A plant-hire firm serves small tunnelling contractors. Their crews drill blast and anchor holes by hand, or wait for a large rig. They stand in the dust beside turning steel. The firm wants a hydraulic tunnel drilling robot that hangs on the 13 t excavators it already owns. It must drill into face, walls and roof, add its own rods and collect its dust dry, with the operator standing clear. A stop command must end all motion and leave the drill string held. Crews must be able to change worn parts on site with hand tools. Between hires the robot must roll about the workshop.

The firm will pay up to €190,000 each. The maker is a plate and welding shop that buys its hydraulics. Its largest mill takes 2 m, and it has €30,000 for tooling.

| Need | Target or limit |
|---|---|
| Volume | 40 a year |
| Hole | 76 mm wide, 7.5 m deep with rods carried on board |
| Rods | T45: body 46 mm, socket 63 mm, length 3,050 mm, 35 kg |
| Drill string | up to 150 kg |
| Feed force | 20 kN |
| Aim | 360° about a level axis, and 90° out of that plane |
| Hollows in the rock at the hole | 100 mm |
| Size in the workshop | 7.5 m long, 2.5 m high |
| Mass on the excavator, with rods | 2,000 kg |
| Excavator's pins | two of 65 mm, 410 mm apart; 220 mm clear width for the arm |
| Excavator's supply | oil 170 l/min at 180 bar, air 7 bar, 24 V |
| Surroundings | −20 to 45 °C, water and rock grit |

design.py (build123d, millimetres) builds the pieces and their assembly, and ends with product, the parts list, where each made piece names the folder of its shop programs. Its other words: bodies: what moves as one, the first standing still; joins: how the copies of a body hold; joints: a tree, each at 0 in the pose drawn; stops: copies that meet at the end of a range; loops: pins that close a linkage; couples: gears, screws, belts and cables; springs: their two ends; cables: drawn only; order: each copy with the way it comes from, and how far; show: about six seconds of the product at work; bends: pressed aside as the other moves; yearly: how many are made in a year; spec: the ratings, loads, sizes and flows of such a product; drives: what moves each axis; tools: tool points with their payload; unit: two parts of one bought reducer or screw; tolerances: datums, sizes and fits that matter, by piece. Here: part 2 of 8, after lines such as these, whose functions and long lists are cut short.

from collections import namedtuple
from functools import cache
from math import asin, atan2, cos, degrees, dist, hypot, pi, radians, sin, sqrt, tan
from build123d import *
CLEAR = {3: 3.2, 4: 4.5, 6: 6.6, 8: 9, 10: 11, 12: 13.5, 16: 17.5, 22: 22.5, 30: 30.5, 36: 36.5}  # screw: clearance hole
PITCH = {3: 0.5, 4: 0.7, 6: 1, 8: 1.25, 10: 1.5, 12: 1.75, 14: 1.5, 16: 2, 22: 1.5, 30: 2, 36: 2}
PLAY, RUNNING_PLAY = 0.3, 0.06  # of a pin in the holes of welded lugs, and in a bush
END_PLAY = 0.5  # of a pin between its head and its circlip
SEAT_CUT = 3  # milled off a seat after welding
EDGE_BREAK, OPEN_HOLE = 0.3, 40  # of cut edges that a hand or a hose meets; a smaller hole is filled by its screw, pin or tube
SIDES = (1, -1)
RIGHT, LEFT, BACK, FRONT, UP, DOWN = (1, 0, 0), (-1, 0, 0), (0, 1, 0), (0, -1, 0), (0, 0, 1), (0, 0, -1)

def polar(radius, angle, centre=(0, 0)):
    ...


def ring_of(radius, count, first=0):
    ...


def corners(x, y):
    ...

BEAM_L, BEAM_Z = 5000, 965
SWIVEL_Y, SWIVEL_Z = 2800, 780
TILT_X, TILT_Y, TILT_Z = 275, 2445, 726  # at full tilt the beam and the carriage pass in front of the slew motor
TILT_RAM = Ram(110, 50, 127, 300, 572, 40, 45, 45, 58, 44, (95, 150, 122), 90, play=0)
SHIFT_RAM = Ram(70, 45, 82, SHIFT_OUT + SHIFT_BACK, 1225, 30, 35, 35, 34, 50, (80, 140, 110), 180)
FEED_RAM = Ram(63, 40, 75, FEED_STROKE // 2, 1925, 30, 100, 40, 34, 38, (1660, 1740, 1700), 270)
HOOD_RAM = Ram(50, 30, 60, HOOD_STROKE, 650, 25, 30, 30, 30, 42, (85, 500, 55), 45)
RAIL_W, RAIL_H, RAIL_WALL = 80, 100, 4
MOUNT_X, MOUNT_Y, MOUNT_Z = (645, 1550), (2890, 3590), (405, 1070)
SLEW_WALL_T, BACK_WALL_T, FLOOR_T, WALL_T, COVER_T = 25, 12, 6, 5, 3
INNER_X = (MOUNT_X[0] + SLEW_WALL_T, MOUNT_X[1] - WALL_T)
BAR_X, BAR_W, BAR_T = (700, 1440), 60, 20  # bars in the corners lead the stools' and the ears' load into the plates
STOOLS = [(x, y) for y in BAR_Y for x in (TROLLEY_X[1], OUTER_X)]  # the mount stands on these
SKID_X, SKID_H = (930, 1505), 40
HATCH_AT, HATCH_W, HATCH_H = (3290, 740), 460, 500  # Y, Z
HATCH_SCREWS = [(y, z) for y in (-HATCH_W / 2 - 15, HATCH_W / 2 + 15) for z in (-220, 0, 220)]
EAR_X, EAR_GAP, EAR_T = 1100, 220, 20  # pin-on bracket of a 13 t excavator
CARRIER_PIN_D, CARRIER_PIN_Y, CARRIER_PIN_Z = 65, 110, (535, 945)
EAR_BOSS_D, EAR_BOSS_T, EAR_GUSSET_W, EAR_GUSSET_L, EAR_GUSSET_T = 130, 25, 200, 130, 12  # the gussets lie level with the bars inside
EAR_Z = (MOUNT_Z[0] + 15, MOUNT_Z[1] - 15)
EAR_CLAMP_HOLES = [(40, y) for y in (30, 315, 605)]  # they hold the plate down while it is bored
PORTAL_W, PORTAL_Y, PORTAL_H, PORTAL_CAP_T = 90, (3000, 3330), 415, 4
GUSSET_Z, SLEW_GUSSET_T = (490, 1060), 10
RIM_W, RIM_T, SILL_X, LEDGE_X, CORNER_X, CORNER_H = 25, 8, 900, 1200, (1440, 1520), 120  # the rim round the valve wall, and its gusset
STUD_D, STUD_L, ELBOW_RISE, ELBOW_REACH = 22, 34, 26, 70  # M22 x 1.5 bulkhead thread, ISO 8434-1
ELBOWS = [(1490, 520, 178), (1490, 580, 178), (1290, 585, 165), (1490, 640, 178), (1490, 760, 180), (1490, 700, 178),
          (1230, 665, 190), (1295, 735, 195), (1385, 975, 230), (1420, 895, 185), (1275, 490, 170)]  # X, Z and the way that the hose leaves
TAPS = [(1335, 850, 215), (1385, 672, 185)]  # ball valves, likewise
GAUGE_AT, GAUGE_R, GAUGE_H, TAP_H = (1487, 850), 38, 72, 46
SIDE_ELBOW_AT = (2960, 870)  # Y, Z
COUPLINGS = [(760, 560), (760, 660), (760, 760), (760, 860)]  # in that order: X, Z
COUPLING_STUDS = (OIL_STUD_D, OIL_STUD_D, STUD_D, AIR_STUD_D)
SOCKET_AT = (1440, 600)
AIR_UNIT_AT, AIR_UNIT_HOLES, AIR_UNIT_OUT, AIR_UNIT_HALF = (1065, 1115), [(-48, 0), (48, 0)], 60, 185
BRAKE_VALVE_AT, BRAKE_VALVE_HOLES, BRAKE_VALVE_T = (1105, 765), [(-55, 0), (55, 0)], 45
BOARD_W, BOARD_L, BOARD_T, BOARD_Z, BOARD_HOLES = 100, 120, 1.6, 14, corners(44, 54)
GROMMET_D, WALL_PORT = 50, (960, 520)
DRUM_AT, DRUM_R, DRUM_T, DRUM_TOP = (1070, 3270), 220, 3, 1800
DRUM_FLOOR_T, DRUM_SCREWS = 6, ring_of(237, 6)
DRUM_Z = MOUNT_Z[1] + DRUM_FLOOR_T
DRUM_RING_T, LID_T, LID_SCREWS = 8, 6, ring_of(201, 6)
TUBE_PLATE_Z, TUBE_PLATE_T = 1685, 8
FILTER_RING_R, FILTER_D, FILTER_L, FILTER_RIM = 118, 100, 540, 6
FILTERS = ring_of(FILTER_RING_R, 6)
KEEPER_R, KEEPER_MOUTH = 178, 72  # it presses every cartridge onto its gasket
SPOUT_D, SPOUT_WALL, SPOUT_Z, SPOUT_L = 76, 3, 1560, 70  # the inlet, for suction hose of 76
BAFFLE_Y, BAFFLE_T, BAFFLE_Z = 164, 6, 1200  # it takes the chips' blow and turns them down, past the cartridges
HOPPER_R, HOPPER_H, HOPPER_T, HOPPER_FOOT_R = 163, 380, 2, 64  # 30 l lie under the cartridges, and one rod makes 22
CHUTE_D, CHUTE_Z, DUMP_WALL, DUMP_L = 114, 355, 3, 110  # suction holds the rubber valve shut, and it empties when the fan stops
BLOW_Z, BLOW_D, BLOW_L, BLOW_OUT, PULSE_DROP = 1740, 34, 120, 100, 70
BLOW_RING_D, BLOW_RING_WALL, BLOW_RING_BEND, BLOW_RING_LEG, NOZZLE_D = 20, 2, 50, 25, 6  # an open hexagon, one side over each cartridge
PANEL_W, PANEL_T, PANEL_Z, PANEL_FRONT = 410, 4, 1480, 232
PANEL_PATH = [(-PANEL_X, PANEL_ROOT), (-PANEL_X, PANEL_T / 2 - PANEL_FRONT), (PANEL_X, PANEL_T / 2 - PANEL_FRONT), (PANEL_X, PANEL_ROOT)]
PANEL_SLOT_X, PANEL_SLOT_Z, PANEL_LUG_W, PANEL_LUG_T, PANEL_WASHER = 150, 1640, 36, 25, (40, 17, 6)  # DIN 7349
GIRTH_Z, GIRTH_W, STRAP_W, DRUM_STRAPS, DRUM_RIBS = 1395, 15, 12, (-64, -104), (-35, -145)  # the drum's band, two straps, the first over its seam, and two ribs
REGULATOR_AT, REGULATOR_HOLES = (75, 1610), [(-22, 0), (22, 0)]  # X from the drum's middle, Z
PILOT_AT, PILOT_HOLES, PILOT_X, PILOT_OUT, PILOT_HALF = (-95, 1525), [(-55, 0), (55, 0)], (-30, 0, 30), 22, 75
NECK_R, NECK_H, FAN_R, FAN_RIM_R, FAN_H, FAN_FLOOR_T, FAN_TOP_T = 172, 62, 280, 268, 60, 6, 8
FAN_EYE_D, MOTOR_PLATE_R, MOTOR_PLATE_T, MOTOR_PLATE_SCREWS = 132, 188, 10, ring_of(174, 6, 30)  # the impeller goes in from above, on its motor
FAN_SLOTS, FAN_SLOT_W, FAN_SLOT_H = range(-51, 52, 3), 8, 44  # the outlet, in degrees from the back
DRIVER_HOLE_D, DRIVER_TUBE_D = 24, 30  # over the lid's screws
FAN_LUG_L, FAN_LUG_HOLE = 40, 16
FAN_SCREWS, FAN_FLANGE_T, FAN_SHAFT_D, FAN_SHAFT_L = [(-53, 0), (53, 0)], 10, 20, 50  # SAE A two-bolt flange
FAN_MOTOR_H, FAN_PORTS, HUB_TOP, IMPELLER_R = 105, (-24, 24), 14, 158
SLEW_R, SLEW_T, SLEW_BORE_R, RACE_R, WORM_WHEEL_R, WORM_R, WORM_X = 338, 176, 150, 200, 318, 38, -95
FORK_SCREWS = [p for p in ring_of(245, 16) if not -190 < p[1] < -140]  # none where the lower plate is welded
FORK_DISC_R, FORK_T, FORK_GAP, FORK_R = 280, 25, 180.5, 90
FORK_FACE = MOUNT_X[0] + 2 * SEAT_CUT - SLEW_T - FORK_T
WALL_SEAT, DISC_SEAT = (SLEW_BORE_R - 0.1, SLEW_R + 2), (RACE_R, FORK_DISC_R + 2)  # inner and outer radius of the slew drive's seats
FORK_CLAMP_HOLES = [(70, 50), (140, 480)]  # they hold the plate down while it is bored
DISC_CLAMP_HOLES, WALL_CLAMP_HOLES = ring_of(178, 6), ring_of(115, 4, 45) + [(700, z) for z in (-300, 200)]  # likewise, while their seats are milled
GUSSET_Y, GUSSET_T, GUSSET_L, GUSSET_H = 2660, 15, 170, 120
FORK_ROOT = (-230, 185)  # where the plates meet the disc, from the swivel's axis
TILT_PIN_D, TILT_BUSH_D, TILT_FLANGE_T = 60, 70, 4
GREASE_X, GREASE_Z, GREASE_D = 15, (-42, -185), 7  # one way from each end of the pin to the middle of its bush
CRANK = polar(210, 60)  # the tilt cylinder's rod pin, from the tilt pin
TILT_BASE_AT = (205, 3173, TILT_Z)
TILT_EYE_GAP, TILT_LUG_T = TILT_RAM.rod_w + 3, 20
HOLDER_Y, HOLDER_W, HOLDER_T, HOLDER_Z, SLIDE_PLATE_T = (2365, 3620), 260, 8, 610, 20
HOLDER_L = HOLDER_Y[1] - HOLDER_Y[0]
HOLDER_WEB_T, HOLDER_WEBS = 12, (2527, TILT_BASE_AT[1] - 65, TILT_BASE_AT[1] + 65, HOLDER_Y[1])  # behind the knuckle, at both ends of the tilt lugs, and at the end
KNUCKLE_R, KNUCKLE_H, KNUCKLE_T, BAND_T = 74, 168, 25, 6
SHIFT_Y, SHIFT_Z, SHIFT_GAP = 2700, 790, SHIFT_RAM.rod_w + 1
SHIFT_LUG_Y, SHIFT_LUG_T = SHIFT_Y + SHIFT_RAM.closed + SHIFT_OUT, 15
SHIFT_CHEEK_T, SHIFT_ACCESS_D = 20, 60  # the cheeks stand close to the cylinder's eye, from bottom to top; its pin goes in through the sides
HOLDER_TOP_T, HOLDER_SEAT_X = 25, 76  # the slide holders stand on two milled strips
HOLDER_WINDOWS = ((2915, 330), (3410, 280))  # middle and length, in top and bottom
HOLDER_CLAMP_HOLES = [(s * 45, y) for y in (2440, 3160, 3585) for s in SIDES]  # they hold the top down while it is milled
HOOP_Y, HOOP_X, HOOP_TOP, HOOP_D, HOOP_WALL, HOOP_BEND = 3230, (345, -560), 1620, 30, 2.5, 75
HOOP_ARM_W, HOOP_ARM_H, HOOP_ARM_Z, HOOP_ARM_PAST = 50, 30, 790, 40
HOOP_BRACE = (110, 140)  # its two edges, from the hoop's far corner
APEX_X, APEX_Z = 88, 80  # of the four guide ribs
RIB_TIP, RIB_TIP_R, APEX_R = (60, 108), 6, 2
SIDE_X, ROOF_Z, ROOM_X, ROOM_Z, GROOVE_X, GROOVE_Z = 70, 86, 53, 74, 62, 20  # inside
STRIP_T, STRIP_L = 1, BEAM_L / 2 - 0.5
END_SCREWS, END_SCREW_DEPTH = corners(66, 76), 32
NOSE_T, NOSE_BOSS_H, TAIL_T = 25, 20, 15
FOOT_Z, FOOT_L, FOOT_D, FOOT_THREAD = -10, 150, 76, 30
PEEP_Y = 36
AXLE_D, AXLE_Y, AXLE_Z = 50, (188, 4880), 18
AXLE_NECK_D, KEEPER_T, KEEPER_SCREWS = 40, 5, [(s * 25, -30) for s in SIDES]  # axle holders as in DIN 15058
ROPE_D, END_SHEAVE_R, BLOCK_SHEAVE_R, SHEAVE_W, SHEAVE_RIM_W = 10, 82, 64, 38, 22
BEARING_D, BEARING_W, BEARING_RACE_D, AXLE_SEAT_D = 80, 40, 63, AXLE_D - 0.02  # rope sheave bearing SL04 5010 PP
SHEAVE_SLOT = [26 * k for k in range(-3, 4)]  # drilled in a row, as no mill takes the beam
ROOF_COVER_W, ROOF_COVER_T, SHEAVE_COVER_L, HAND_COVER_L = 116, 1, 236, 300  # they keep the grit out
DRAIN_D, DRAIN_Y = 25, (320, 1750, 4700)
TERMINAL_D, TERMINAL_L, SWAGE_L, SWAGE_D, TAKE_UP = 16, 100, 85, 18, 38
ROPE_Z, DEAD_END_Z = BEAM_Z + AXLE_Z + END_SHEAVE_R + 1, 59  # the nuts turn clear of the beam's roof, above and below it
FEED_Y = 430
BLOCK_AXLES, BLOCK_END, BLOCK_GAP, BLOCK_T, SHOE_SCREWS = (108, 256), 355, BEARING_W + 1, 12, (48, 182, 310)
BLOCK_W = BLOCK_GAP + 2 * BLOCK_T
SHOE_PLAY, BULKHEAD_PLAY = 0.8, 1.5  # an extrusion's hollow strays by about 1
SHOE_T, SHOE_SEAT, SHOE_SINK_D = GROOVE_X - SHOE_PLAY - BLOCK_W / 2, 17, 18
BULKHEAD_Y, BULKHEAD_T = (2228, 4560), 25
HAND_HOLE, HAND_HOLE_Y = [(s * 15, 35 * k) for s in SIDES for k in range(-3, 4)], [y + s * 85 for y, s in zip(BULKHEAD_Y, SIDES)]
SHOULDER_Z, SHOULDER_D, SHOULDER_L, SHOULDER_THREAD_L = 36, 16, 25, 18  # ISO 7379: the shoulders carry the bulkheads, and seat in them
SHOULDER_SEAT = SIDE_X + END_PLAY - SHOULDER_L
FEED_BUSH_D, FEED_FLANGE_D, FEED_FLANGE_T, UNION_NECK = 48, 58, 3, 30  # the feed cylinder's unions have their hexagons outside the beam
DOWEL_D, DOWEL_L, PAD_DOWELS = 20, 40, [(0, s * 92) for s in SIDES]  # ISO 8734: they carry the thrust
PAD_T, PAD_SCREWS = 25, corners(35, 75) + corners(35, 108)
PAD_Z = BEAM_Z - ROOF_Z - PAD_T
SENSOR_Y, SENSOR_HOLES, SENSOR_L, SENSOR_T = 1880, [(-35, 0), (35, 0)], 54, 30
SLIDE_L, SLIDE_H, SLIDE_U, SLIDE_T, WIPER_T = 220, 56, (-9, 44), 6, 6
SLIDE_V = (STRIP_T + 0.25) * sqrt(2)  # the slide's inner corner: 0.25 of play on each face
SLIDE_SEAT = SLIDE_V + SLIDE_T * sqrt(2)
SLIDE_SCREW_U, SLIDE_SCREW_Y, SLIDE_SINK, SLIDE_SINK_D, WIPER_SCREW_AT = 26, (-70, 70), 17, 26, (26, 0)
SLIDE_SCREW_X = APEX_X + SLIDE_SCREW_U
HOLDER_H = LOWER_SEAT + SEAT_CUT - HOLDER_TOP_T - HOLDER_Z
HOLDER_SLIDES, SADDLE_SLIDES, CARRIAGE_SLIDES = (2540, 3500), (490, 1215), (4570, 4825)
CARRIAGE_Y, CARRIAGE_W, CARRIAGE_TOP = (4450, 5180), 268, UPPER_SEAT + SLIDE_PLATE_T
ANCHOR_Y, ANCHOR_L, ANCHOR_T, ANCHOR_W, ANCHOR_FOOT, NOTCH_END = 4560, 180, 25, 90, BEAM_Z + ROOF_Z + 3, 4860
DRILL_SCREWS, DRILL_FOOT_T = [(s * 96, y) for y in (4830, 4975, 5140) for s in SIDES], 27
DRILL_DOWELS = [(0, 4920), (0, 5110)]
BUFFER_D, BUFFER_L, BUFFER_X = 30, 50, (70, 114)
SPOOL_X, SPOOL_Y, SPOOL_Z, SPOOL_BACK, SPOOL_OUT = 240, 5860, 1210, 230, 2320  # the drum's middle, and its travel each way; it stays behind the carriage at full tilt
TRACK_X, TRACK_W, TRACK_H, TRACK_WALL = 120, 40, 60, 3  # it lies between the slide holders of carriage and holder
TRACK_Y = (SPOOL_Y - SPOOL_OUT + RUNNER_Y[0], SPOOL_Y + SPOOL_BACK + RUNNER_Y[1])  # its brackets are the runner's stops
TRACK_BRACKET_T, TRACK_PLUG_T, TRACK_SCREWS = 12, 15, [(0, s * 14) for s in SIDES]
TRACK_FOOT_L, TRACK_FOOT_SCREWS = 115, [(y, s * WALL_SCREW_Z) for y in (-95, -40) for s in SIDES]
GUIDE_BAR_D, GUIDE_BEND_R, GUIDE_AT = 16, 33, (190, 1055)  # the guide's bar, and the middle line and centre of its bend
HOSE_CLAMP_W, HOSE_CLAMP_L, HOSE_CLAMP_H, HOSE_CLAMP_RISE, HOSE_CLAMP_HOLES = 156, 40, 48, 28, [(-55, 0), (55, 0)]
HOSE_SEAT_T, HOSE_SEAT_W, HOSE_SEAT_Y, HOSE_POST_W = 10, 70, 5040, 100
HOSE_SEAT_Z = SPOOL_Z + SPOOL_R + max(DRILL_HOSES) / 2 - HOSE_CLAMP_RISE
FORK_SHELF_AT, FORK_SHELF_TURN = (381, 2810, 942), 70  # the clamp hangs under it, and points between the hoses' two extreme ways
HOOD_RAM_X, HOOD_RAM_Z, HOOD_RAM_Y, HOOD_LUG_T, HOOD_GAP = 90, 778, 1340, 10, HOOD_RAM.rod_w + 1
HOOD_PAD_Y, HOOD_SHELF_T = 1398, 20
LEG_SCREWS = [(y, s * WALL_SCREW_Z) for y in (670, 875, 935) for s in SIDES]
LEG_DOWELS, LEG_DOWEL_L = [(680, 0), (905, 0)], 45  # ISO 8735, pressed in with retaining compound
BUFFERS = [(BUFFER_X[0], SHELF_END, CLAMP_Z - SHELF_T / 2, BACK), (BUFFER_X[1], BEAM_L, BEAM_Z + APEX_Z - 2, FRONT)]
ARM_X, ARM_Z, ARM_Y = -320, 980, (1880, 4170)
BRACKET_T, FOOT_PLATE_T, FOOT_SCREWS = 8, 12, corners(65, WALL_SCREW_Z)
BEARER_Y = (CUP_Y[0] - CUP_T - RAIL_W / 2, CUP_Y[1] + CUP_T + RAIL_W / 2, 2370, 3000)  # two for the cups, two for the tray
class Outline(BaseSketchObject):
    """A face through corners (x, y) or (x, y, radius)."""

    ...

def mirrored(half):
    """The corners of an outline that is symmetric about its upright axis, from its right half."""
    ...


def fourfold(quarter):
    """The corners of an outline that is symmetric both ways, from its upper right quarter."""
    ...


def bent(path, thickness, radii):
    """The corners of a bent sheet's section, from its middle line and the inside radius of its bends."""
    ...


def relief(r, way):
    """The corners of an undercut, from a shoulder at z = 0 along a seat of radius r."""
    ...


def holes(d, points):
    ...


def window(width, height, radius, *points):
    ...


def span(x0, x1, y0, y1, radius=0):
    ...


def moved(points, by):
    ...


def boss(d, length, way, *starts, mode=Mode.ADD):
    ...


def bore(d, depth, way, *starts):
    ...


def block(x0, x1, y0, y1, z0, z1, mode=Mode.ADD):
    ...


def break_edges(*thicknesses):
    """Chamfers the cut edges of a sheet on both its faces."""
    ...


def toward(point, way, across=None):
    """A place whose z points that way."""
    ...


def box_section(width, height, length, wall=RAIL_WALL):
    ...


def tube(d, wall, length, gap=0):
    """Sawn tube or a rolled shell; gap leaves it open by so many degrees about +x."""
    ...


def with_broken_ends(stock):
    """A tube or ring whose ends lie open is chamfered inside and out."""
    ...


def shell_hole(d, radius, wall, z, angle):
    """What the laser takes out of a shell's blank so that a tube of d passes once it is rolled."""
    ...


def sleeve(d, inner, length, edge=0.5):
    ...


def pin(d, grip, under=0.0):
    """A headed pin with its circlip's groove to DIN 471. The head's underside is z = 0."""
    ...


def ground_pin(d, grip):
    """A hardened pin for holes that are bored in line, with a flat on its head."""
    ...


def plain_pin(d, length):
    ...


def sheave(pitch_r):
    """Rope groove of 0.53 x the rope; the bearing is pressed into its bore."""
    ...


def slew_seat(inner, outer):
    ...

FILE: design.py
def make_valve_wall():
    tab = [(AIR_UNIT_AT[0] + 130, MOUNT_Z[1]), (AIR_UNIT_AT[0] + 130, 1145, 10), (AIR_UNIT_AT[0] - 130, 1145, 10), (AIR_UNIT_AT[0] - 130, MOUNT_Z[1])]
    with BuildPart() as part:
        with BuildSketch(), Locations((-INNER_X[0], -MOUNT_Z[0])):
            Outline((INNER_X[0], MOUNT_Z[0]), (INNER_X[1], MOUNT_Z[0]), (INNER_X[1], MOUNT_Z[1]), *tab, (INNER_X[0], MOUNT_Z[1]))
            holes(CLEAR[STUD_D], [p[:2] for p in ELBOWS + TAPS] + [GAUGE_AT])
            holes(CLEAR[8], moved(AIR_UNIT_HOLES, AIR_UNIT_AT) + moved(BRAKE_VALVE_HOLES, BRAKE_VALVE_AT))
            holes(GROMMET_D, [WALL_PORT])
        extrude(amount=WALL_T)
    return part.part


def make_mount_back_wall():
    with BuildPart() as part:
        with BuildSketch(), Locations((-INNER_X[0], -MOUNT_Z[0])):
            span(*INNER_X, *MOUNT_Z)
            for d, place in zip(COUPLING_STUDS, COUPLINGS):
                holes(CLEAR[d], [place])
            holes(CLEAR[STUD_D], [SOCKET_AT])
        extrude(amount=BACK_WALL_T)
        break_edges(BACK_WALL_T)
    return part.part


def make_hatch_wall():
    with BuildPart() as part:
        with BuildSketch(), Locations((-MOUNT_Y[0], -MOUNT_Z[0])):
            span(*MOUNT_Y, *MOUNT_Z)
            window(HATCH_W, HATCH_H, 40, HATCH_AT)
            holes(CLEAR[8], moved(HATCH_SCREWS, HATCH_AT))
            holes(CLEAR[STUD_D], [SIDE_ELBOW_AT])
        extrude(amount=WALL_T)
        break_edges(WALL_T)
    return part.part


def make_hatch_cover():
    with BuildPart() as part:
        with BuildSketch():
            RectangleRounded(HATCH_W + 60, HATCH_H + 40, 20)
            holes(CLEAR[8], HATCH_SCREWS)
        extrude(amount=COVER_T)
        break_edges(COVER_T)
    return part.part


@cache
def make_slew_gusset():
    with BuildPart() as part:
        with BuildSketch():
            Outline((0, 0), (0, -255), (25, -255, 10), (230, -20, 10), (230, 0))
        extrude(amount=SLEW_GUSSET_T)
    return part.part


def flat_bar(length, width=RIM_W, thickness=RIM_T):
    with BuildPart() as part:
        with BuildSketch():
            span(0, length, 0, width)
        extrude(amount=thickness)
        break_edges(thickness)
    return part.part


def make_mount_sill():
    return flat_bar(MOUNT_X[1] - SILL_X)


def make_mount_ledge():
    return flat_bar(MOUNT_X[1] - LEDGE_X)


def make_mount_jamb():
    return flat_bar(MOUNT_Z[1] - MOUNT_Z[0] - 2 * RIM_T)


def make_ledge_gusset():
    with BuildPart() as part:
        with BuildSketch():
            Outline((0, 0), (0, -CORNER_H), (RIM_T, -CORNER_H), (CORNER_X[1] - CORNER_X[0], 0))
        extrude(amount=RIM_T)
    return part.part


@cache
def make_mount_skid():
    return with_broken_ends(box_section(RAIL_W, SKID_H, MOUNT_Y[1] - MOUNT_Y[0]))


@cache
def make_mount_bar():
    with BuildPart() as part:
        with BuildSketch(), Locations((-BAR_X[0], 0)):
            span(*BAR_X, -BAR_W / 2, BAR_W / 2)
            holes(CLEAR[16], [(x, 0) for x, _ in STOOLS[:2]])
        extrude(amount=BAR_T)
    return part.part


@cache
def make_carrier_ear():
    low, high = (z - EAR_Z[0] for z in CARRIER_PIN_Z)
    top, reach = EAR_Z[1] - EAR_Z[0], CARRIER_PIN_Y + 75
    with BuildPart() as part:
        with BuildSketch():
            Outline((0, 0), (reach, 0, 50), (reach, low + 70, 60), (110, (low + high) / 2, 150), (reach, high - 70, 60), (reach, top, 50), (0, top))
            holes(CARRIER_PIN_D, [(CARRIER_PIN_Y, low), (CARRIER_PIN_Y, high)])
            holes(CLEAR[6], EAR_CLAMP_HOLES)
        extrude(amount=EAR_T)
        break_edges(EAR_T)
    return part.part


@cache
def make_ear_boss():
    with BuildPart() as part:
        with BuildSketch():
            Circle(EAR_BOSS_D / 2)
            holes(CARRIER_PIN_D, [(0, 0)])
        extrude(amount=EAR_BOSS_T)
    return part.part


@cache
def make_ear_gusset():
    with BuildPart() as part:
        with BuildSketch():
            Outline((0, 0), (EAR_GUSSET_W, 0), (EAR_GUSSET_W, 20), (20, EAR_GUSSET_L), (0, EAR_GUSSET_L))
        extrude(amount=EAR_GUSSET_T)
    return part.part


@cache
def make_carrier_pin():
    return ground_pin(CARRIER_PIN_D, EAR_GAP + 2 * (EAR_T + EAR_BOSS_T))


def make_portal_leg():
    return box_section(PORTAL_W, PORTAL_W, PORTAL_H - PORTAL_W)


def make_portal_top():
    return box_section(PORTAL_W, PORTAL_W, PORTAL_Y[1] - PORTAL_Y[0] - 2 * PORTAL_CAP_T)


def make_portal_cap():
    with BuildPart() as part:
        with BuildSketch():
            RectangleRounded(PORTAL_W, PORTAL_W, 2 * RAIL_WALL)
        extrude(amount=PORTAL_CAP_T)
    return part.part


def make_stop_board():
    """Fuses, two stop relays and the drivers of the two air valves"""
    with BuildPart() as part:
        with BuildSketch():
            Rectangle(BOARD_W, BOARD_L)
            holes(CLEAR[3], BOARD_HOLES)
        extrude(amount=BOARD_T)
    return part.part


# ================================================================ dust collector
def make_drum_floor():
    with BuildPart() as part:
        with BuildSketch():
            Circle(DRUM_R + 34)
            holes(CLEAR[10], DRUM_SCREWS)
            holes(2 * HOPPER_R - 6, [(0, 0)])
        extrude(amount=DRUM_FLOOR_T)
        break_edges(DRUM_FLOOR_T)
    return part.part


HOPPER_SLOPE = degrees(atan2(HOPPER_H - HOPPER_T, HOPPER_R - HOPPER_FOOT_R))
HOPPER_INSIDE = [(CHUTE_D / 2 - SPOUT_WALL, HOPPER_T), (HOPPER_FOOT_R, HOPPER_T, 3 * HOPPER_T), (HOPPER_R, HOPPER_H)]


def make_drum_hopper():
    heel = HOPPER_FOOT_R + HOPPER_T * tan(radians(HOPPER_SLOPE / 2))
    return turned(*HOPPER_INSIDE, polar(HOPPER_T, HOPPER_SLOPE - 90, HOPPER_INSIDE[-1]), (heel, 0, 4 * HOPPER_T), (HOPPER_INSIDE[0][0], 0))


def make_drum_chute():
    return tube(CHUTE_D, SPOUT_WALL, MOUNT_Z[1] - HOPPER_H - CHUTE_Z)


def make_drum_baffle():
    half = sqrt((DRUM_R - DRUM_T) ** 2 - BAFFLE_Y**2)
    with BuildPart() as part:
        with BuildSketch():
            span(-half, half, 0, TUBE_PLATE_Z - BAFFLE_Z)
        extrude(amount=BAFFLE_T)
    return part.part


def make_drum_shell():
    with BuildPart() as part:
        add(tube(2 * DRUM_R, DRUM_T, DRUM_TOP - DRUM_RING_T - DRUM_Z))
        add(shell_hole(SPOUT_D, DRUM_R, DRUM_T, SPOUT_Z - DRUM_Z, 90), mode=Mode.SUBTRACT)
        add(shell_hole(BLOW_D, DRUM_R, DRUM_T, BLOW_Z - DRUM_Z, 0), mode=Mode.SUBTRACT)
    return part.part


def make_drum_band():
    return with_broken_ends(tube(2 * (DRUM_R + DRUM_T) + PLAY, DRUM_T, GIRTH_W))


def make_drum_strap():
    return flat_bar(GIRTH_Z - DRUM_Z, STRAP_W, DRUM_T)


def make_drum_rib():
    return flat_bar(GIRTH_Z - DRUM_Z)


def make_panel_lug():
    """It stands on the drum, behind a slot of the panel."""
    with BuildPart() as part:
        with BuildSketch():
            span(PANEL_SLOT_X - PANEL_LUG_W / 2, PANEL_SLOT_X + PANEL_LUG_W / 2, PANEL_T - PANEL_FRONT, 0)
            Circle(DRUM_R, mode=Mode.SUBTRACT)
        extrude(amount=PANEL_LUG_T)
        bore(16, 30, BACK, (PANEL_SLOT_X, PANEL_T - PANEL_FRONT, PANEL_LUG_T / 2))
    return part.part


def make_drum_ring():
    with BuildPart() as part:
        with BuildSketch():
            Circle(DRUM_R)
            holes(368, [(0, 0)])
            holes(8, LID_SCREWS)
        extrude(amount=DRUM_RING_T)
    return part.part


def make_tube_plate():
    with BuildPart() as part:
        with BuildSketch():
            Circle(DRUM_R - DRUM_T - 0.2)
            holes(FILTER_D + 1, FILTERS)
            holes(8, [(0, 0)])
        extrude(amount=TUBE_PLATE_T)
    return part.part


def make_filter_keeper():
    with BuildPart() as part:
        with BuildSketch():
            Circle(KEEPER_R)
            holes(KEEPER_MOUTH, FILTERS)
            holes(CLEAR[8], [(0, 0)])
        extrude(amount=TUBE_PLATE_T)
    return part.part


def blow_ring_end(k):
    """The open (0) or the shut (1) end of the blow ring: z points out of it."""
    return Rot(0, 0, (60, 0)[k]) * toward((FILTER_RING_R, (2 * k - 1) * BLOW_RING_LEG, 0), (FRONT, BACK)[k])


def make_blow_ring():
    """It lies on the keeper, and blows down into each cartridge."""
    with BuildPart() as part:
        with BuildLine():
            FilletPolyline(blow_ring_end(0).position, *ring_of(FILTER_RING_R / cos(radians(30)), 6, 90)[:5], blow_ring_end(1).position, radius=BLOW_RING_BEND)
        with BuildSketch(Plane(blow_ring_end(0))):
            Circle(BLOW_RING_D / 2)
            Circle(BLOW_RING_D / 2 - BLOW_RING_WALL, mode=Mode.SUBTRACT)
        sweep()
        bore(NOZZLE_D, BLOW_RING_D / 2, DOWN, *[(x, y, 0) for x, y in FILTERS])
    return part.part


def make_blow_ring_cap():
    with BuildPart() as part:
        with BuildSketch():
            Circle(BLOW_RING_D / 2 - 1)
        extrude(amount=DRUM_T)
    return part.part


def make_drum_spout():
    return tube(SPOUT_D, SPOUT_WALL, SPOUT_L)


def make_blow_pipe():
    with BuildPart() as part:
        boss(BLOW_D, BLOW_L, DOWN, (0, 0, 0))
        chamfer(part.edges().filter_by(GeomType.CIRCLE), 1)
        bore(STUD_D - PITCH[STUD_D], BLOW_L, DOWN, (0, 0, 0))
        bore(STUD_D, 22, DOWN, (0, 0, 0))
    return part.part


def make_drum_panel():
    face = [(x, -PANEL_FRONT, z - PANEL_Z) for x, z in moved(REGULATOR_HOLES, REGULATOR_AT) + moved(PILOT_HOLES, PILOT_AT)]
    with BuildPart() as part:
        with BuildSketch():
            Outline(*bent(PANEL_PATH, PANEL_T, 16))
        extrude(amount=DRUM_TOP - PANEL_Z)
        with BuildSketch(Plane.XZ.offset(PANEL_FRONT)):
            with Locations(*[(s * PANEL_SLOT_X, PANEL_SLOT_Z - PANEL_Z) for s in SIDES]):
                SlotOverall(90, 26, rotation=90)
        extrude(amount=-PANEL_T, mode=Mode.SUBTRACT)
        bore(CLEAR[6], PANEL_T, BACK, *face)
        break_edges(PANEL_T)
    return part.part


def make_drum_lid():
    with BuildPart() as part:
        with BuildSketch():
            Circle(DRUM_R)
            span(-PANEL_W / 2, PANEL_W / 2, -PANEL_FRONT, 0, 20)
            holes(326, [(0, 0)])
            holes(CLEAR[8], LID_SCREWS)
        extrude(amount=LID_T)
        break_edges(LID_T)
    return part.part


def make_fan_neck():
    return tube(2 * NECK_R, DRUM_T, NECK_H)


def make_fan_floor():
    with BuildPart() as part:
        with BuildSketch():
            Circle(FAN_R)
            holes(FAN_EYE_D, [(0, 0)])
            holes(DRIVER_HOLE_D, LID_SCREWS)
        extrude(amount=FAN_FLOOR_T)
        break_edges(FAN_FLOOR_T)
    return part.part


def make_fan_rim():
    with BuildPart() as part:
        add(tube(2 * FAN_RIM_R, DRUM_T, FAN_H))
        with Locations(*[Rot(0, 0, a) * Pos(FAN_RIM_R, 0, FAN_H / 2) for a in FAN_SLOTS]):
            Box(4 * DRUM_T, FAN_SLOT_W, FAN_SLOT_H, mode=Mode.SUBTRACT)
        break_edges(DRUM_T)
    return part.part


def make_fan_lug():
    with BuildPart() as part:
        with BuildSketch():
            Outline((0, 0), (FAN_LUG_L, 0, 10), (FAN_LUG_L, FAN_H, 10), (0, FAN_H))
            holes(FAN_LUG_HOLE, [(FAN_LUG_L / 2, FAN_H / 2)])
        extrude(amount=RIM_T)
    return part.part


@cache
def make_driver_tube():
    return tube(DRIVER_TUBE_D, (DRIVER_TUBE_D - DRIVER_HOLE_D) / 2, FAN_H)


def make_fan_top():
    with BuildPart() as part:
        with BuildSketch():
            Circle(FAN_R)
            holes(2 * IMPELLER_R + 6, [(0, 0)])
            holes(8, MOTOR_PLATE_SCREWS)
            holes(DRIVER_HOLE_D, LID_SCREWS)
        extrude(amount=FAN_TOP_T)
    return part.part


def make_fan_motor_plate():
    with BuildPart() as part:
        with BuildSketch():
            Circle(MOTOR_PLATE_R)
            holes(82.8, [(0, 0)])  # SAE A pilot
            holes(10, FAN_SCREWS)
            holes(CLEAR[8], MOTOR_PLATE_SCREWS)
        extrude(amount=MOTOR_PLATE_T)
        break_edges(MOTOR_PLATE_T)
    return part.part


# ================================================================ tilt fork and beam holder
def make_fork_disc():
    with BuildPart() as part:
        with BuildSketch():
            Circle(FORK_DISC_R)
            with Locations((0, 20)):
                Circle(SLEW_BORE_R - 15, mode=Mode.SUBTRACT)
            holes(CLEAR[16], FORK_SCREWS)
            holes(CLEAR[6], DISC_CLAMP_HOLES)
        extrude(amount=FORK_T)
        break_edges(FORK_T)
        with Locations((0, 0, FORK_T - SEAT_CUT)):
            add(slew_seat(*DISC_SEAT), mode=Mode.SUBTRACT)
    return part.part


@cache
def make_fork_plate():
    face, middle = FORK_FACE - TILT_X, SWIVEL_Y - TILT_Y
    with BuildPart() as part:
        with BuildSketch():
            Outline(*[(face, middle + y) for y in FORK_ROOT], (face - 50, middle + FORK_ROOT[1], 10), polar(FORK_R, 158), polar(FORK_R, -30))
            Circle(FORK_R)
            holes(170, [(face + 10, middle + 10)])  # the hoses rise here
            holes(TILT_PIN_D, [(0, 0)])
            holes(TILT_RAM.pin, [CRANK])
            holes(CLEAR[6], FORK_CLAMP_HOLES)
        extrude(amount=FORK_T)
        break_edges(FORK_T)
    return part.part


def make_fork_gusset():
    with BuildPart() as part:
        with BuildSketch():
            Outline((0, 0), (0, GUSSET_H), (-25, GUSSET_H, 10), (-GUSSET_L, 15, 10), (-GUSSET_L, 0))
        extrude(amount=GUSSET_T)
    return part.part


def make_fork_boss(stock=0):
    """It is welded in with stock in its bore."""
    r, outer, length = TILT_RAM.pin / 2, 35, (FORK_GAP - TILT_EYE_GAP) / 2
    return turned((r + 1, 0), (outer - 1, 0), (outer, 1), (outer, length - 1), (outer - 1, length), (r + 1, length), (r - stock, length - 1 - stock), (r - stock, 1 + stock))


@cache
def make_tilt_pin():
    with BuildPart() as part:
        add(ground_pin(TILT_PIN_D, FORK_GAP + 2 * FORK_T))
        ends = part.part.bounding_box()
        for x, end, z, way in zip((0, GREASE_X), (ends.max.Z, ends.min.Z), GREASE_Z, (DOWN, UP)):
            bore(8, 10, way, (x, 0, end))  # grease nipple
            bore(GREASE_D, abs(z - end) + 4, way, (x, 0, end))
            bore(4, TILT_PIN_D / 2 - x, LEFT, (TILT_PIN_D / 2, 0, z))
    return part.part


@cache
def make_pin_stop():
    """The flat of a pin's head lies against it."""
    with BuildPart() as part:
        with BuildSketch():
            span(-30, 30, -20, 0)
        extrude(amount=8)
    return part.part


@cache
def make_tilt_bush():
    r, seat = TILT_PIN_D / 2 + 0.02, TILT_BUSH_D / 2 + 0.025
    with BuildPart() as part:
        with BuildSketch(Plane.XZ):
            Outline((r + 1, TILT_FLANGE_T), (44.5, TILT_FLANGE_T), (45, TILT_FLANGE_T - 0.5), (45, 0), *relief(seat, -1), (seat, 1 - KNUCKLE_T), (seat - 1, -KNUCKLE_T),
                    (r + 1, -KNUCKLE_T), (r, 1 - KNUCKLE_T), (r, TILT_FLANGE_T - 1))
        revolve(axis=Axis.Z)
    return part.part


@cache
def make_tilt_rod_pin():
    return ground_pin(TILT_RAM.pin, FORK_GAP + 2 * FORK_T)


@cache
def make_tilt_base_pin():
    return ground_pin(TILT_RAM.pin, TILT_EYE_GAP + 2 * TILT_LUG_T)


def make_holder_top():
    with BuildPart() as part:
        with BuildSketch(), Locations((0, -HOLDER_Y[0])):
            span(-HOLDER_W / 2 - 6, HOLDER_W / 2 + 6, *HOLDER_Y)
            for y, length in HOLDER_WINDOWS:
                window(140, length, 40, (0, y))
            holes(16, slide_screws(HOLDER_SLIDES))
            holes(CLEAR[6], HOLDER_CLAMP_HOLES)
        extrude(amount=HOLDER_TOP_T)
        for s in SIDES:
            block(*sorted((s * HOLDER_SEAT_X, s * HOLDER_W)), 0, HOLDER_L, HOLDER_TOP_T - SEAT_CUT, HOLDER_TOP_T, Mode.SUBTRACT)
        break_edges(HOLDER_TOP_T, HOLDER_TOP_T - SEAT_CUT)
    return part.part


def slide_screws(middles):
    return [(s * SLIDE_SCREW_X, y + dy) for y in middles for s in SIDES for dy in SLIDE_SCREW_Y]


@cache
def make_holder_side():
    with BuildPart() as part:
        with BuildSketch():
            span(0, HOLDER_L, 0, HOLDER_H)
            holes(SHIFT_ACCESS_D, [(SHIFT_Y - HOLDER_Y[0], SHIFT_Z - HOLDER_Z)])
        extrude(amount=HOLDER_T)
        break_edges(HOLDER_T)
    return part.part


def make_holder_bottom():
    with BuildPart() as part:
        with BuildSketch():
            span(HOLDER_T - HOLDER_W / 2, HOLDER_W / 2 - HOLDER_T, 0, HOLDER_L)
            for y, length in HOLDER_WINDOWS:
                window(150, length, 40, (0, y - HOLDER_Y[0]))
        extrude(amount=HOLDER_T)
        break_edges(HOLDER_T)
    return part.part


def make_holder_front():
    with BuildPart() as part:
        with BuildSketch():
            span(HOLDER_T - HOLDER_W / 2, HOLDER_W / 2 - HOLDER_T, HOLDER_T, HOLDER_H)
        extrude(amount=HOLDER_T)
    return part.part


@cache
def make_holder_web():
    half, top = HOLDER_W / 2 - HOLDER_T, HOLDER_H
    with BuildPart() as part:
        with BuildSketch():
            Outline(*mirrored([(half, HOLDER_T), (half, top), (60, top), (60, 105, 40)]))
        extrude(amount=HOLDER_WEB_T)
    return part.part


@cache
def make_knuckle_plate():
    with BuildPart() as part:
        with BuildSketch():
            span(HOLDER_W / 2 - TILT_X, 0, -KNUCKLE_R, KNUCKLE_R)
            Circle(KNUCKLE_R)
            holes(TILT_BUSH_D, [(0, 0)])
        extrude(amount=KNUCKLE_T)
    return part.part


BAND_R = KNUCKLE_R - 5


def make_knuckle_band():
    with BuildPart() as part:
        with BuildSketch():
            for r, mode in ((BAND_R, Mode.ADD), (BAND_R - BAND_T, Mode.SUBTRACT)):
                Circle(r, mode=mode)
                Outline((HOLDER_W / 2 - TILT_X, -r), (0, -r), (0, r), (HOLDER_W / 2 - TILT_X, r), mode=mode)
        extrude(amount=KNUCKLE_H - 2 * KNUCKLE_T)
    return part.part

def lug(root, reach, d, thickness, lean=0, play=PLAY):
    """A lug on a foot of length root, its pin at (lean, -reach)."""
    r = d + 4
    with BuildPart() as part:
        with BuildSketch():
            Outline((-root / 2, 0), (root / 2, 0), (root / 2, -12, 6), polar(r, -35, (lean, -reach)), polar(r, 170, (lean, -reach)), (-root / 2, -12))
            with Locations((lean, -reach)):
                Circle(r)
            holes(d + play, [(lean, -reach)])
        extrude(amount=thickness)
    return part.part


@cache
def make_tilt_lug():
    return lug(150, TILT_BASE_AT[0] - HOLDER_W / 2, TILT_RAM.pin, TILT_LUG_T, play=0)


@cache
def make_shift_cheek():
    with BuildPart() as part:
        with BuildSketch():
            span(-78, SHIFT_RAM.neck - 2, HOLDER_T, HOLDER_H)
            holes(SHIFT_RAM.pin, [(0, SHIFT_Z - HOLDER_Z)])
        extrude(amount=SHIFT_CHEEK_T)
    return part.part


@cache
def make_shift_base_pin():
    return ground_pin(SHIFT_RAM.pin, SHIFT_GAP + 2 * SHIFT_CHEEK_T)


@cache
def make_shift_rod_pin():
    return ground_pin(SHIFT_RAM.pin, SHIFT_GAP + 2 * SHIFT_LUG_T)


def hoop_arm(x):
    reach = abs(x) - HOLDER_W / 2
    with BuildPart() as part:
        with BuildSketch():
            Rectangle(HOOP_ARM_W, HOOP_ARM_H)
        extrude(amount=reach + HOOP_ARM_PAST)
        chamfer(part.edges().group_by(Axis.Z)[-1], EDGE_BREAK)
        bore(HOOP_D + 0.5, HOOP_ARM_H, FRONT, (0, HOOP_ARM_H / 2, reach))
        bore(CLEAR[8], HOOP_ARM_W, LEFT, (HOOP_ARM_W / 2, 0, reach))
    return part.part


def make_short_hoop_arm():
    return hoop_arm(HOOP_X[0])


def make_long_hoop_arm():
    return hoop_arm(HOOP_X[1])


HOOP_FOOT = -HOOP_ARM_H / 2 - 25


def make_hose_hoop():
    top, knee = HOOP_TOP - HOOP_ARM_Z, HOOP_TOP - HOOP_ARM_Z - HOOP_BEND
    with BuildPart() as part:
        for d, mode in ((HOOP_D, Mode.ADD), (HOOP_D - 2 * HOOP_WALL, Mode.SUBTRACT)):
            boss(d, knee - HOOP_FOOT, UP, *[(x, 0, HOOP_FOOT) for x in HOOP_X], mode=mode)
            boss(d, HOOP_X[0] - HOOP_X[1] - 2 * HOOP_BEND, LEFT, (HOOP_X[0] - HOOP_BEND, 0, top), mode=mode)
            for x, s in zip(HOOP_X, SIDES):
                with BuildSketch(Plane.XY.offset(knee)), Locations((x, 0)):
                    Circle(d / 2)
                revolve(axis=Axis((x - s * HOOP_BEND, 0, knee), (0, -s, 0)), revolution_arc=90, mode=mode)
        bore(CLEAR[8], HOOP_D + 2, BACK, *[(x, -HOOP_D / 2 - 1, 0) for x in HOOP_X])
    return part.part


def make_hoop_brace():
    near, far = HOOP_BRACE
    with BuildPart() as part:
        with BuildSketch():
            Outline((0, -near), (0, -far), (far, 0), (near, 0))
        extrude(amount=RIM_T)
    return part.part


# ================================================================ beam and feed
BEAM_OUTSIDE = fourfold([(RIB_TIP[0], ROOF_Z), (*RIB_TIP, RIB_TIP_R), (APEX_X, APEX_Z, APEX_R), (66, 58, 2), (66, 52, 2), (SIDE_X, 48, 2)])
BEAM_INSIDE = fourfold([(ROOM_X, ROOM_Z, 6), (ROOM_X, GROOVE_Z, 1), (GROOVE_X, GROOVE_Z, 1)])
FEET_Y = ARM_Y + BEARER_Y
ROOF_HOLES = [(0, y + dy) for y in AXLE_Y for dy in SHEAVE_SLOT] + [p for y in HAND_HOLE_Y for p in moved(HAND_HOLE, (0, y))]


def cover_screws(length):
    return corners(ROOF_COVER_W / 2 - 6, length / 2 - 8)


ROOF_SCREWS = [p for middles, length in ((AXLE_Y, SHEAVE_COVER_L), (HAND_HOLE_Y, HAND_COVER_L)) for y in middles for p in moved(cover_screws(length), (0, y))]


def make_feed_beam():
    with BuildPart() as part:
        with BuildSketch(Plane.XZ):
            Outline(*BEAM_OUTSIDE)
            Outline(*BEAM_INSIDE, mode=Mode.SUBTRACT)
        extrude(amount=-BEAM_L)
        for y, way in ((0, BACK), (BEAM_L, FRONT)):
            bore(16, END_SCREW_DEPTH, way, *[(x, y, z) for x, z in END_SCREWS])
        bore(AXLE_D, 2 * SIDE_X, LEFT, (SIDE_X, PEEP_Y, AXLE_Z))
        bore(AXLE_D + PLAY, 2 * SIDE_X, LEFT, *[(SIDE_X, y, AXLE_Z) for y in AXLE_Y])
        bore(8, SIDE_X, RIGHT, *[(-SIDE_X, y + dy, z) for y in AXLE_Y for dy, z in KEEPER_SCREWS])
        bore(FEED_BUSH_D, 2 * SIDE_X, LEFT, (SIDE_X, FEED_Y, 0))
        bore(SHOULDER_D, 2 * SIDE_X, LEFT, *[(SIDE_X, y, s * SHOULDER_Z) for y in BULKHEAD_Y for s in SIDES])
        bore(12, 2 * SIDE_X, LEFT, *[(SIDE_X, y, z) for y, z in LEG_SCREWS])
        bore(DOWEL_D, 2 * SIDE_X, LEFT, *[(SIDE_X, y, z) for y, z in LEG_DOWELS])
        bore(12, SIDE_X, LEFT, *[(SIDE_X, TRACK_Y[0] + y, z) for y, z in TRACK_FOOT_SCREWS])
        bore(12, SIDE_X, RIGHT, *[(-SIDE_X, y + dy, z) for y in FEET_Y for dy, z in FOOT_SCREWS])
        bore(25, SIDE_X, RIGHT, *[(-SIDE_X, FEED_Y + port, 0) for port in FEED_RAM.ports])
        bore(6, SIDE_X, LEFT, *[(SIDE_X, SENSOR_Y + y, z) for y, z in SENSOR_HOLES])
        bore(12, ROOF_Z, UP, *[(x, y + dy, -ROOF_Z) for y in (HOOD_PAD_Y, SHIFT_LUG_Y) for x, dy in PAD_SCREWS])
        bore(DOWEL_D, ROOF_Z, UP, *[(x, y + dy, -ROOF_Z) for y in (HOOD_PAD_Y, SHIFT_LUG_Y) for x, dy in PAD_DOWELS])
        bore(DRAIN_D, ROOF_Z, UP, *[(0, y, -ROOF_Z) for y in DRAIN_Y])
        bore(6, 9, DOWN, *[(x, y, ROOF_Z) for x, y in ROOF_SCREWS])
        bore(AXLE_D, ROOF_Z - ROOM_Z + 1, DOWN, *[(x, y, ROOF_Z) for x, y in ROOF_HOLES])
    return part.part


STRIP_OFF = STRIP_T / 2 + 0.05
STRIP_TIP = (RIB_TIP[0] - APEX_X - STRIP_OFF, RIB_TIP[1] - APEX_Z + STRIP_OFF * (1 + sqrt(2)))
STRIP_CURL = (RIB_TIP_R + STRIP_T / 2) * (1 + sqrt(2)) + 0.05
STRIP_PATH = [(STRIP_OFF * sqrt(2) - 20, -20), (STRIP_OFF * sqrt(2), 0), STRIP_TIP, (STRIP_TIP[0], STRIP_TIP[1] - STRIP_CURL)]
STRIP_BENDS = (APEX_R, RIB_TIP_R)


@cache
def make_wear_strip():
    """Its origin is the rib's apex, half way along."""
    with BuildPart() as part:
        with BuildSketch():
            Outline(*bent(STRIP_PATH, STRIP_T, STRIP_BENDS))
        extrude(amount=STRIP_L / 2, both=True)
    return part.part


END_PLATE = [(36, 90, 10), (46, 101, 10), (93, 101, 24), (93, 54, 10), (84, 44, 10)]


def make_nose_plate():
    with BuildPart() as part:
        with BuildSketch():
            Outline(*fourfold(END_PLATE))
            holes(CLEAR[16], END_SCREWS)
            holes(FOOT_THREAD, [(0, FOOT_Z)])
        extrude(amount=NOSE_T)
    return part.part


@cache
def make_nose_boss():
    return sleeve(38, CLEAR[16], NOSE_BOSS_H, 1)


def make_foot():
    neck, r = FOOT_THREAD / 2 - 1.5, FOOT_THREAD / 2
    with BuildPart() as part:
        with BuildSketch(Plane.XZ):
            Outline((0, -24), (r - 1.5, -24), (r, -22.5), (r, -5), (neck, -5), (neck, 0), (FOOT_D / 2 - 1, 0), (FOOT_D / 2, 1), (FOOT_D / 2, 70),
                    (32, FOOT_L, 24), (0, FOOT_L))
        revolve(axis=Axis.Z)
        bore(10, 12, BACK, (0, -FOOT_D / 2, 35))  # for a pin spanner
    return part.part


def make_tail_plate():
    with BuildPart() as part:
        with BuildSketch():
            lower = [(p[0], -p[1], p[2]) for p in END_PLATE[::-1]]
            Outline(*mirrored([*END_PLATE[:2], (134, 101, 15), (134, 54, 15), (84, 44, 10), *lower]))
            holes(CLEAR[16], END_SCREWS)
            holes(8, [(s * BUFFER_X[1], BUFFERS[1][2] - BEAM_Z) for s in SIDES])
        extrude(amount=TAIL_T)
    return part.part


@cache
def make_end_sheave():
    return sheave(END_SHEAVE_R)


@cache
def make_block_sheave():
    return sheave(BLOCK_SHEAVE_R)


@cache
def make_end_axle():
    """z = 0 is the beam's far side; its other end stays sunk in the near wall."""
    r, end, neck = AXLE_SEAT_D / 2, 3 - 2 * SIDE_X, KEEPER_T + 0.2
    with BuildPart() as part:
        with BuildSketch(Plane.XZ):
            Outline((0, end), (r - 1, end), (r, end + 1), (r, 0), (AXLE_NECK_D / 2, 0), (AXLE_NECK_D / 2, neck), (26, neck), (26, neck + 5), (25, neck + 6), (0, neck + 6))
        revolve(axis=Axis.Z)
    return part.part


@cache
def make_axle_keeper():
    with BuildPart() as part:
        with BuildSketch():
            span(-40, 40, -44, AXLE_Z - AXLE_NECK_D / 2 - 0.5, 5)
            holes(CLEAR[8], KEEPER_SCREWS)
        extrude(amount=KEEPER_T)
    return part.part


@cache
def make_sheave_spacer():
    return sleeve(62, AXLE_D + 0.5, ROOM_X - BEARING_W / 2 - 1)


@cache
def make_feed_base_pin():
    return pin(FEED_RAM.pin, 2 * (SIDE_X + FEED_FLANGE_T))


@cache
def make_feed_pin_bush():
    """It spreads the feed cylinder's thrust over the beam's wall, and reaches in to the cylinder's eye. The pin keeps it in, and it is drawn by its flange."""
    r, seat, rim, end = FEED_RAM.pin / 2 + 0.05, FEED_BUSH_D / 2 - 0.04, FEED_FLANGE_D / 2, FEED_RAM.base_w / 2 + END_PLAY - SIDE_X
    return turned((r + 1, FEED_FLANGE_T), (rim - 0.5, FEED_FLANGE_T), (rim, FEED_FLANGE_T - 0.5), (rim, 0), *relief(seat, -1), (seat, end + 1), (seat - 1, end),
                  (r + 1, end), (r, end + 1), (r, FEED_FLANGE_T - 1))


def roof_cover(length, slot=0):
    with BuildPart() as part:
        with BuildSketch():
            RectangleRounded(ROOF_COVER_W, length, 4)
            holes(CLEAR[6], cover_screws(length))
            if slot:
                window(SHEAVE_RIM_W + 4, slot, 3, (0, 0))
        extrude(amount=ROOF_COVER_T)
        break_edges(ROOF_COVER_T)
    return part.part


@cache
def make_sheave_cover():
    return roof_cover(SHEAVE_COVER_L, 118)


@cache
def make_hand_hole_cover():
    return roof_cover(HAND_COVER_L)


@cache
def make_bulkhead():
    """The front one is the feed cylinder's middle guide: its bore holds the barrel all round, next to the gland, against buckling.
    Each takes a rope's dead end; the rope's lower run is laid into the notch."""
    with BuildPart() as part:
        with BuildSketch():
            RectangleRounded(2 * (ROOM_X - BULKHEAD_PLAY), 2 * (ROOM_Z - BULKHEAD_PLAY), 8)
            holes(FEED_RAM.tube + 1, [(0, 0)])
            holes(TERMINAL_D + 0.5, [(0, DEAD_END_Z)])
            with Locations((0, -BLOCK_SHEAVE_R - 10)):
                SlotCenterToCenter(20, 18, rotation=90, mode=Mode.SUBTRACT)
        extrude(amount=BULKHEAD_T)
        for s in SIDES:
            seats = [(s * SHOULDER_SEAT, z * SHOULDER_Z, BULKHEAD_T / 2) for z in SIDES]
            bore(SHOULDER_D, SHOULDER_L, (s, 0, 0), *seats)
            bore(12, SHOULDER_THREAD_L + 3, (-s, 0, 0), *seats)
    return part.part


@cache
def make_block_plate():
    with BuildPart() as part:
        with BuildSketch():
            Outline((-32, -45, 25), (BLOCK_END, -45, 5), (BLOCK_END, 45, 5), (-32, 45, 25))
            holes(FEED_RAM.pin + PLAY, [(0, 0)])
            holes(AXLE_D + PLAY, [(y, 0) for y in BLOCK_AXLES])
            holes(8, [(y, 0) for y in SHOE_SCREWS])
        extrude(amount=BLOCK_T)
    return part.part


def make_block_tie():
    with BuildPart() as part:
        with BuildSketch():
            Rectangle(BLOCK_GAP, 76)
        extrude(amount=20)
    return part.part


@cache
def make_block_axle():
    return plain_pin(AXLE_SEAT_D, BLOCK_W - 0.4)


def make_block_pin():
    return plain_pin(FEED_RAM.pin, BLOCK_W - 0.4)


@cache
def make_block_shoe():
    with BuildPart() as part:
        with BuildSketch():
            span(-25, BLOCK_END - 15, SHOE_PLAY - GROOVE_Z, GROOVE_Z - SHOE_PLAY)
        extrude(amount=SHOE_T)
        chamfer(part.edges().group_by(Axis.Z)[-1].filter_by(Axis.X), 1.5)
        bore(CLEAR[8], SHOE_T, DOWN, *[(y, 0, SHOE_T) for y in SHOE_SCREWS])
        bore(SHOE_SINK_D, SHOE_T - SHOE_SEAT, DOWN, *[(y, 0, SHOE_T) for y in SHOE_SCREWS])
    return part.part


@cache
def make_lug_pad():
    with BuildPart() as part:
        with BuildSketch():
            RectangleRounded(112, 256, 10)
            holes(CLEAR[12], PAD_SCREWS)
            holes(DOWEL_D, PAD_DOWELS)
        extrude(amount=PAD_T)
    return part.part


@cache
def make_shift_lug():
    return lug(110, PAD_Z - SHIFT_Z, SHIFT_RAM.pin, SHIFT_LUG_T, play=0)


def make_hood_lug_shelf():
    with BuildPart() as part:
        with BuildSketch():
            span(-48, HOOD_RAM_X + 34, -55, 55, 5)
        extrude(amount=HOOD_SHELF_T)
    return part.part


@cache
def make_hood_base_lug():
    return lug(100, PAD_Z - HOOD_SHELF_T - HOOD_RAM_Z, HOOD_RAM.pin, HOOD_LUG_T, HOOD_RAM_Y - HOOD_PAD_Y)


@cache
def make_hood_pin():
    return pin(HOOD_RAM.pin, HOOD_GAP + 2 * HOOD_LUG_T)


@cache
def make_slide_holder():
    lip, top = SLIDE_SEAT - SLIDE_U[0], SLIDE_H / 2
    with BuildPart() as part:
        with BuildSketch():
            Outline((SLIDE_U[0], lip), (SLIDE_SEAT, 0), (SLIDE_U[0], -lip), (SLIDE_U[0], -top, 2), (SLIDE_U[1], -top, 2), (SLIDE_U[1], top, 2), (SLIDE_U[0], top, 2))
        extrude(amount=SLIDE_L / 2, both=True)
        bore(CLEAR[16], SLIDE_H, BACK, *[(SLIDE_SCREW_U, -top, z) for z in SLIDE_SCREW_Y])
        bore(SLIDE_SINK_D, SLIDE_SINK, BACK, *[(SLIDE_SCREW_U, -top, z) for z in SLIDE_SCREW_Y])
        for s in SIDES:
            bore(8, 14, (0, 0, -s), (*WIPER_SCREW_AT, s * SLIDE_L / 2))
    return part.part


@cache
def make_slide():
    leg, back = 16, SLIDE_T / sqrt(2)
    with BuildPart() as part:
        with BuildSketch():
            Outline((SLIDE_V - leg, leg), (SLIDE_V, 0), (SLIDE_V - leg, -leg), (SLIDE_V - leg + back, -leg - back), (SLIDE_SEAT, 0), (SLIDE_V - leg + back, leg + back))
        extrude(amount=SLIDE_L / 2 - 0.1, both=True)
    return part.part


@cache
def make_wiper():
    with BuildPart() as part:
        with BuildSketch():
            half = [(SLIDE_V - 15, 15), (SLIDE_V - 15, 25, 2), (14, 25, 4), (39, 9, 4)]
            Outline((SLIDE_V, 0), *half, *[(p[0], -p[1], *p[2:]) for p in half[::-1]])
            holes(CLEAR[8], [WIPER_SCREW_AT])
        extrude(amount=WIPER_T)
    return part.part


def make_carriage_plate():
    """The rope anchors are welded into its notch."""
    front, back = CARRIAGE_Y
    with BuildPart() as part:
        with BuildSketch(), Locations((0, -front)):
            Outline(*mirrored([(ANCHOR_W / 2, NOTCH_END, 30), (ANCHOR_W / 2, front), (CARRIAGE_W / 2, front, 10), (CARRIAGE_W / 2, back, 10)]))
            holes(16, slide_screws(CARRIAGE_SLIDES) + DRILL_SCREWS)
            holes(DOWEL_D, DRILL_DOWELS)
        extrude(amount=SLIDE_PLATE_T)
        break_edges(SLIDE_PLATE_T)
    return part.part


@cache
def make_rope_anchor():
    with BuildPart() as part:
        with BuildSketch():
            span(-ANCHOR_W / 2, ANCHOR_W / 2, ANCHOR_FOOT - ROPE_Z, CARRIAGE_TOP + 8 - ROPE_Z)
            holes(TERMINAL_D + 0.5, [(0, 0)])
        extrude(amount=ANCHOR_T)
    return part.part


# ================================================================ hose drum
def make_hose_post():
    height = HOSE_SEAT_Z - HOSE_SEAT_T - CARRIAGE_TOP
    with BuildPart() as part:
        with BuildSketch():
            Outline((0, 0), (HOSE_POST_W, 0), (HOSE_SEAT_W, height), (0, height))
        extrude(amount=TRACK_BRACKET_T)
    return part.part


def make_hose_seat():
    """Its origin lies under the clamp's middle."""
    with BuildPart() as part:
        with BuildSketch():
            span(CARRIAGE_W / 2 - 20 - SPOOL_X, HOSE_CLAMP_W / 2, -HOSE_SEAT_W / 2, HOSE_SEAT_W / 2, 4)
            holes(CLEAR[8], HOSE_CLAMP_HOLES)
        extrude(amount=HOSE_SEAT_T)
    return part.part


def make_fork_shelf():
    """Its origin lies over the clamp's middle."""
    face, edge = FORK_FACE - FORK_SHELF_AT[0], polar(HOSE_CLAMP_L / 2, FORK_SHELF_TURN + 90)
    rear, front = (polar(s * HOSE_CLAMP_W / 2, FORK_SHELF_TURN, edge) for s in SIDES)
    with BuildPart() as part:
        with BuildSketch():
            Outline((face, -90), (face, 90), (*rear, 5), (*front, 5))
            holes(CLEAR[8], [polar(x, FORK_SHELF_TURN) for x, _ in HOSE_CLAMP_HOLES])
        extrude(amount=HOSE_SEAT_T)
    return part.part


def make_hose_guide():
    """A hairpin of round bar; the hoop's near leg shuts it."""
    leg = HOOP_X[0] - HOOP_D / 2 - GUIDE_AT[0]
    with BuildPart() as part:
        with BuildSketch(Plane.YZ), Locations((GUIDE_BEND_R, 0)):
            Circle(GUIDE_BAR_D / 2)
        revolve(axis=Axis.Z, revolution_arc=180)
        boss(GUIDE_BAR_D, leg, RIGHT, *[(0, s * GUIDE_BEND_R, 0) for s in SIDES])
    return part.part


def make_drum_track():
    return box_section(TRACK_W, TRACK_H, TRACK_Y[1] - TRACK_Y[0], TRACK_WALL)
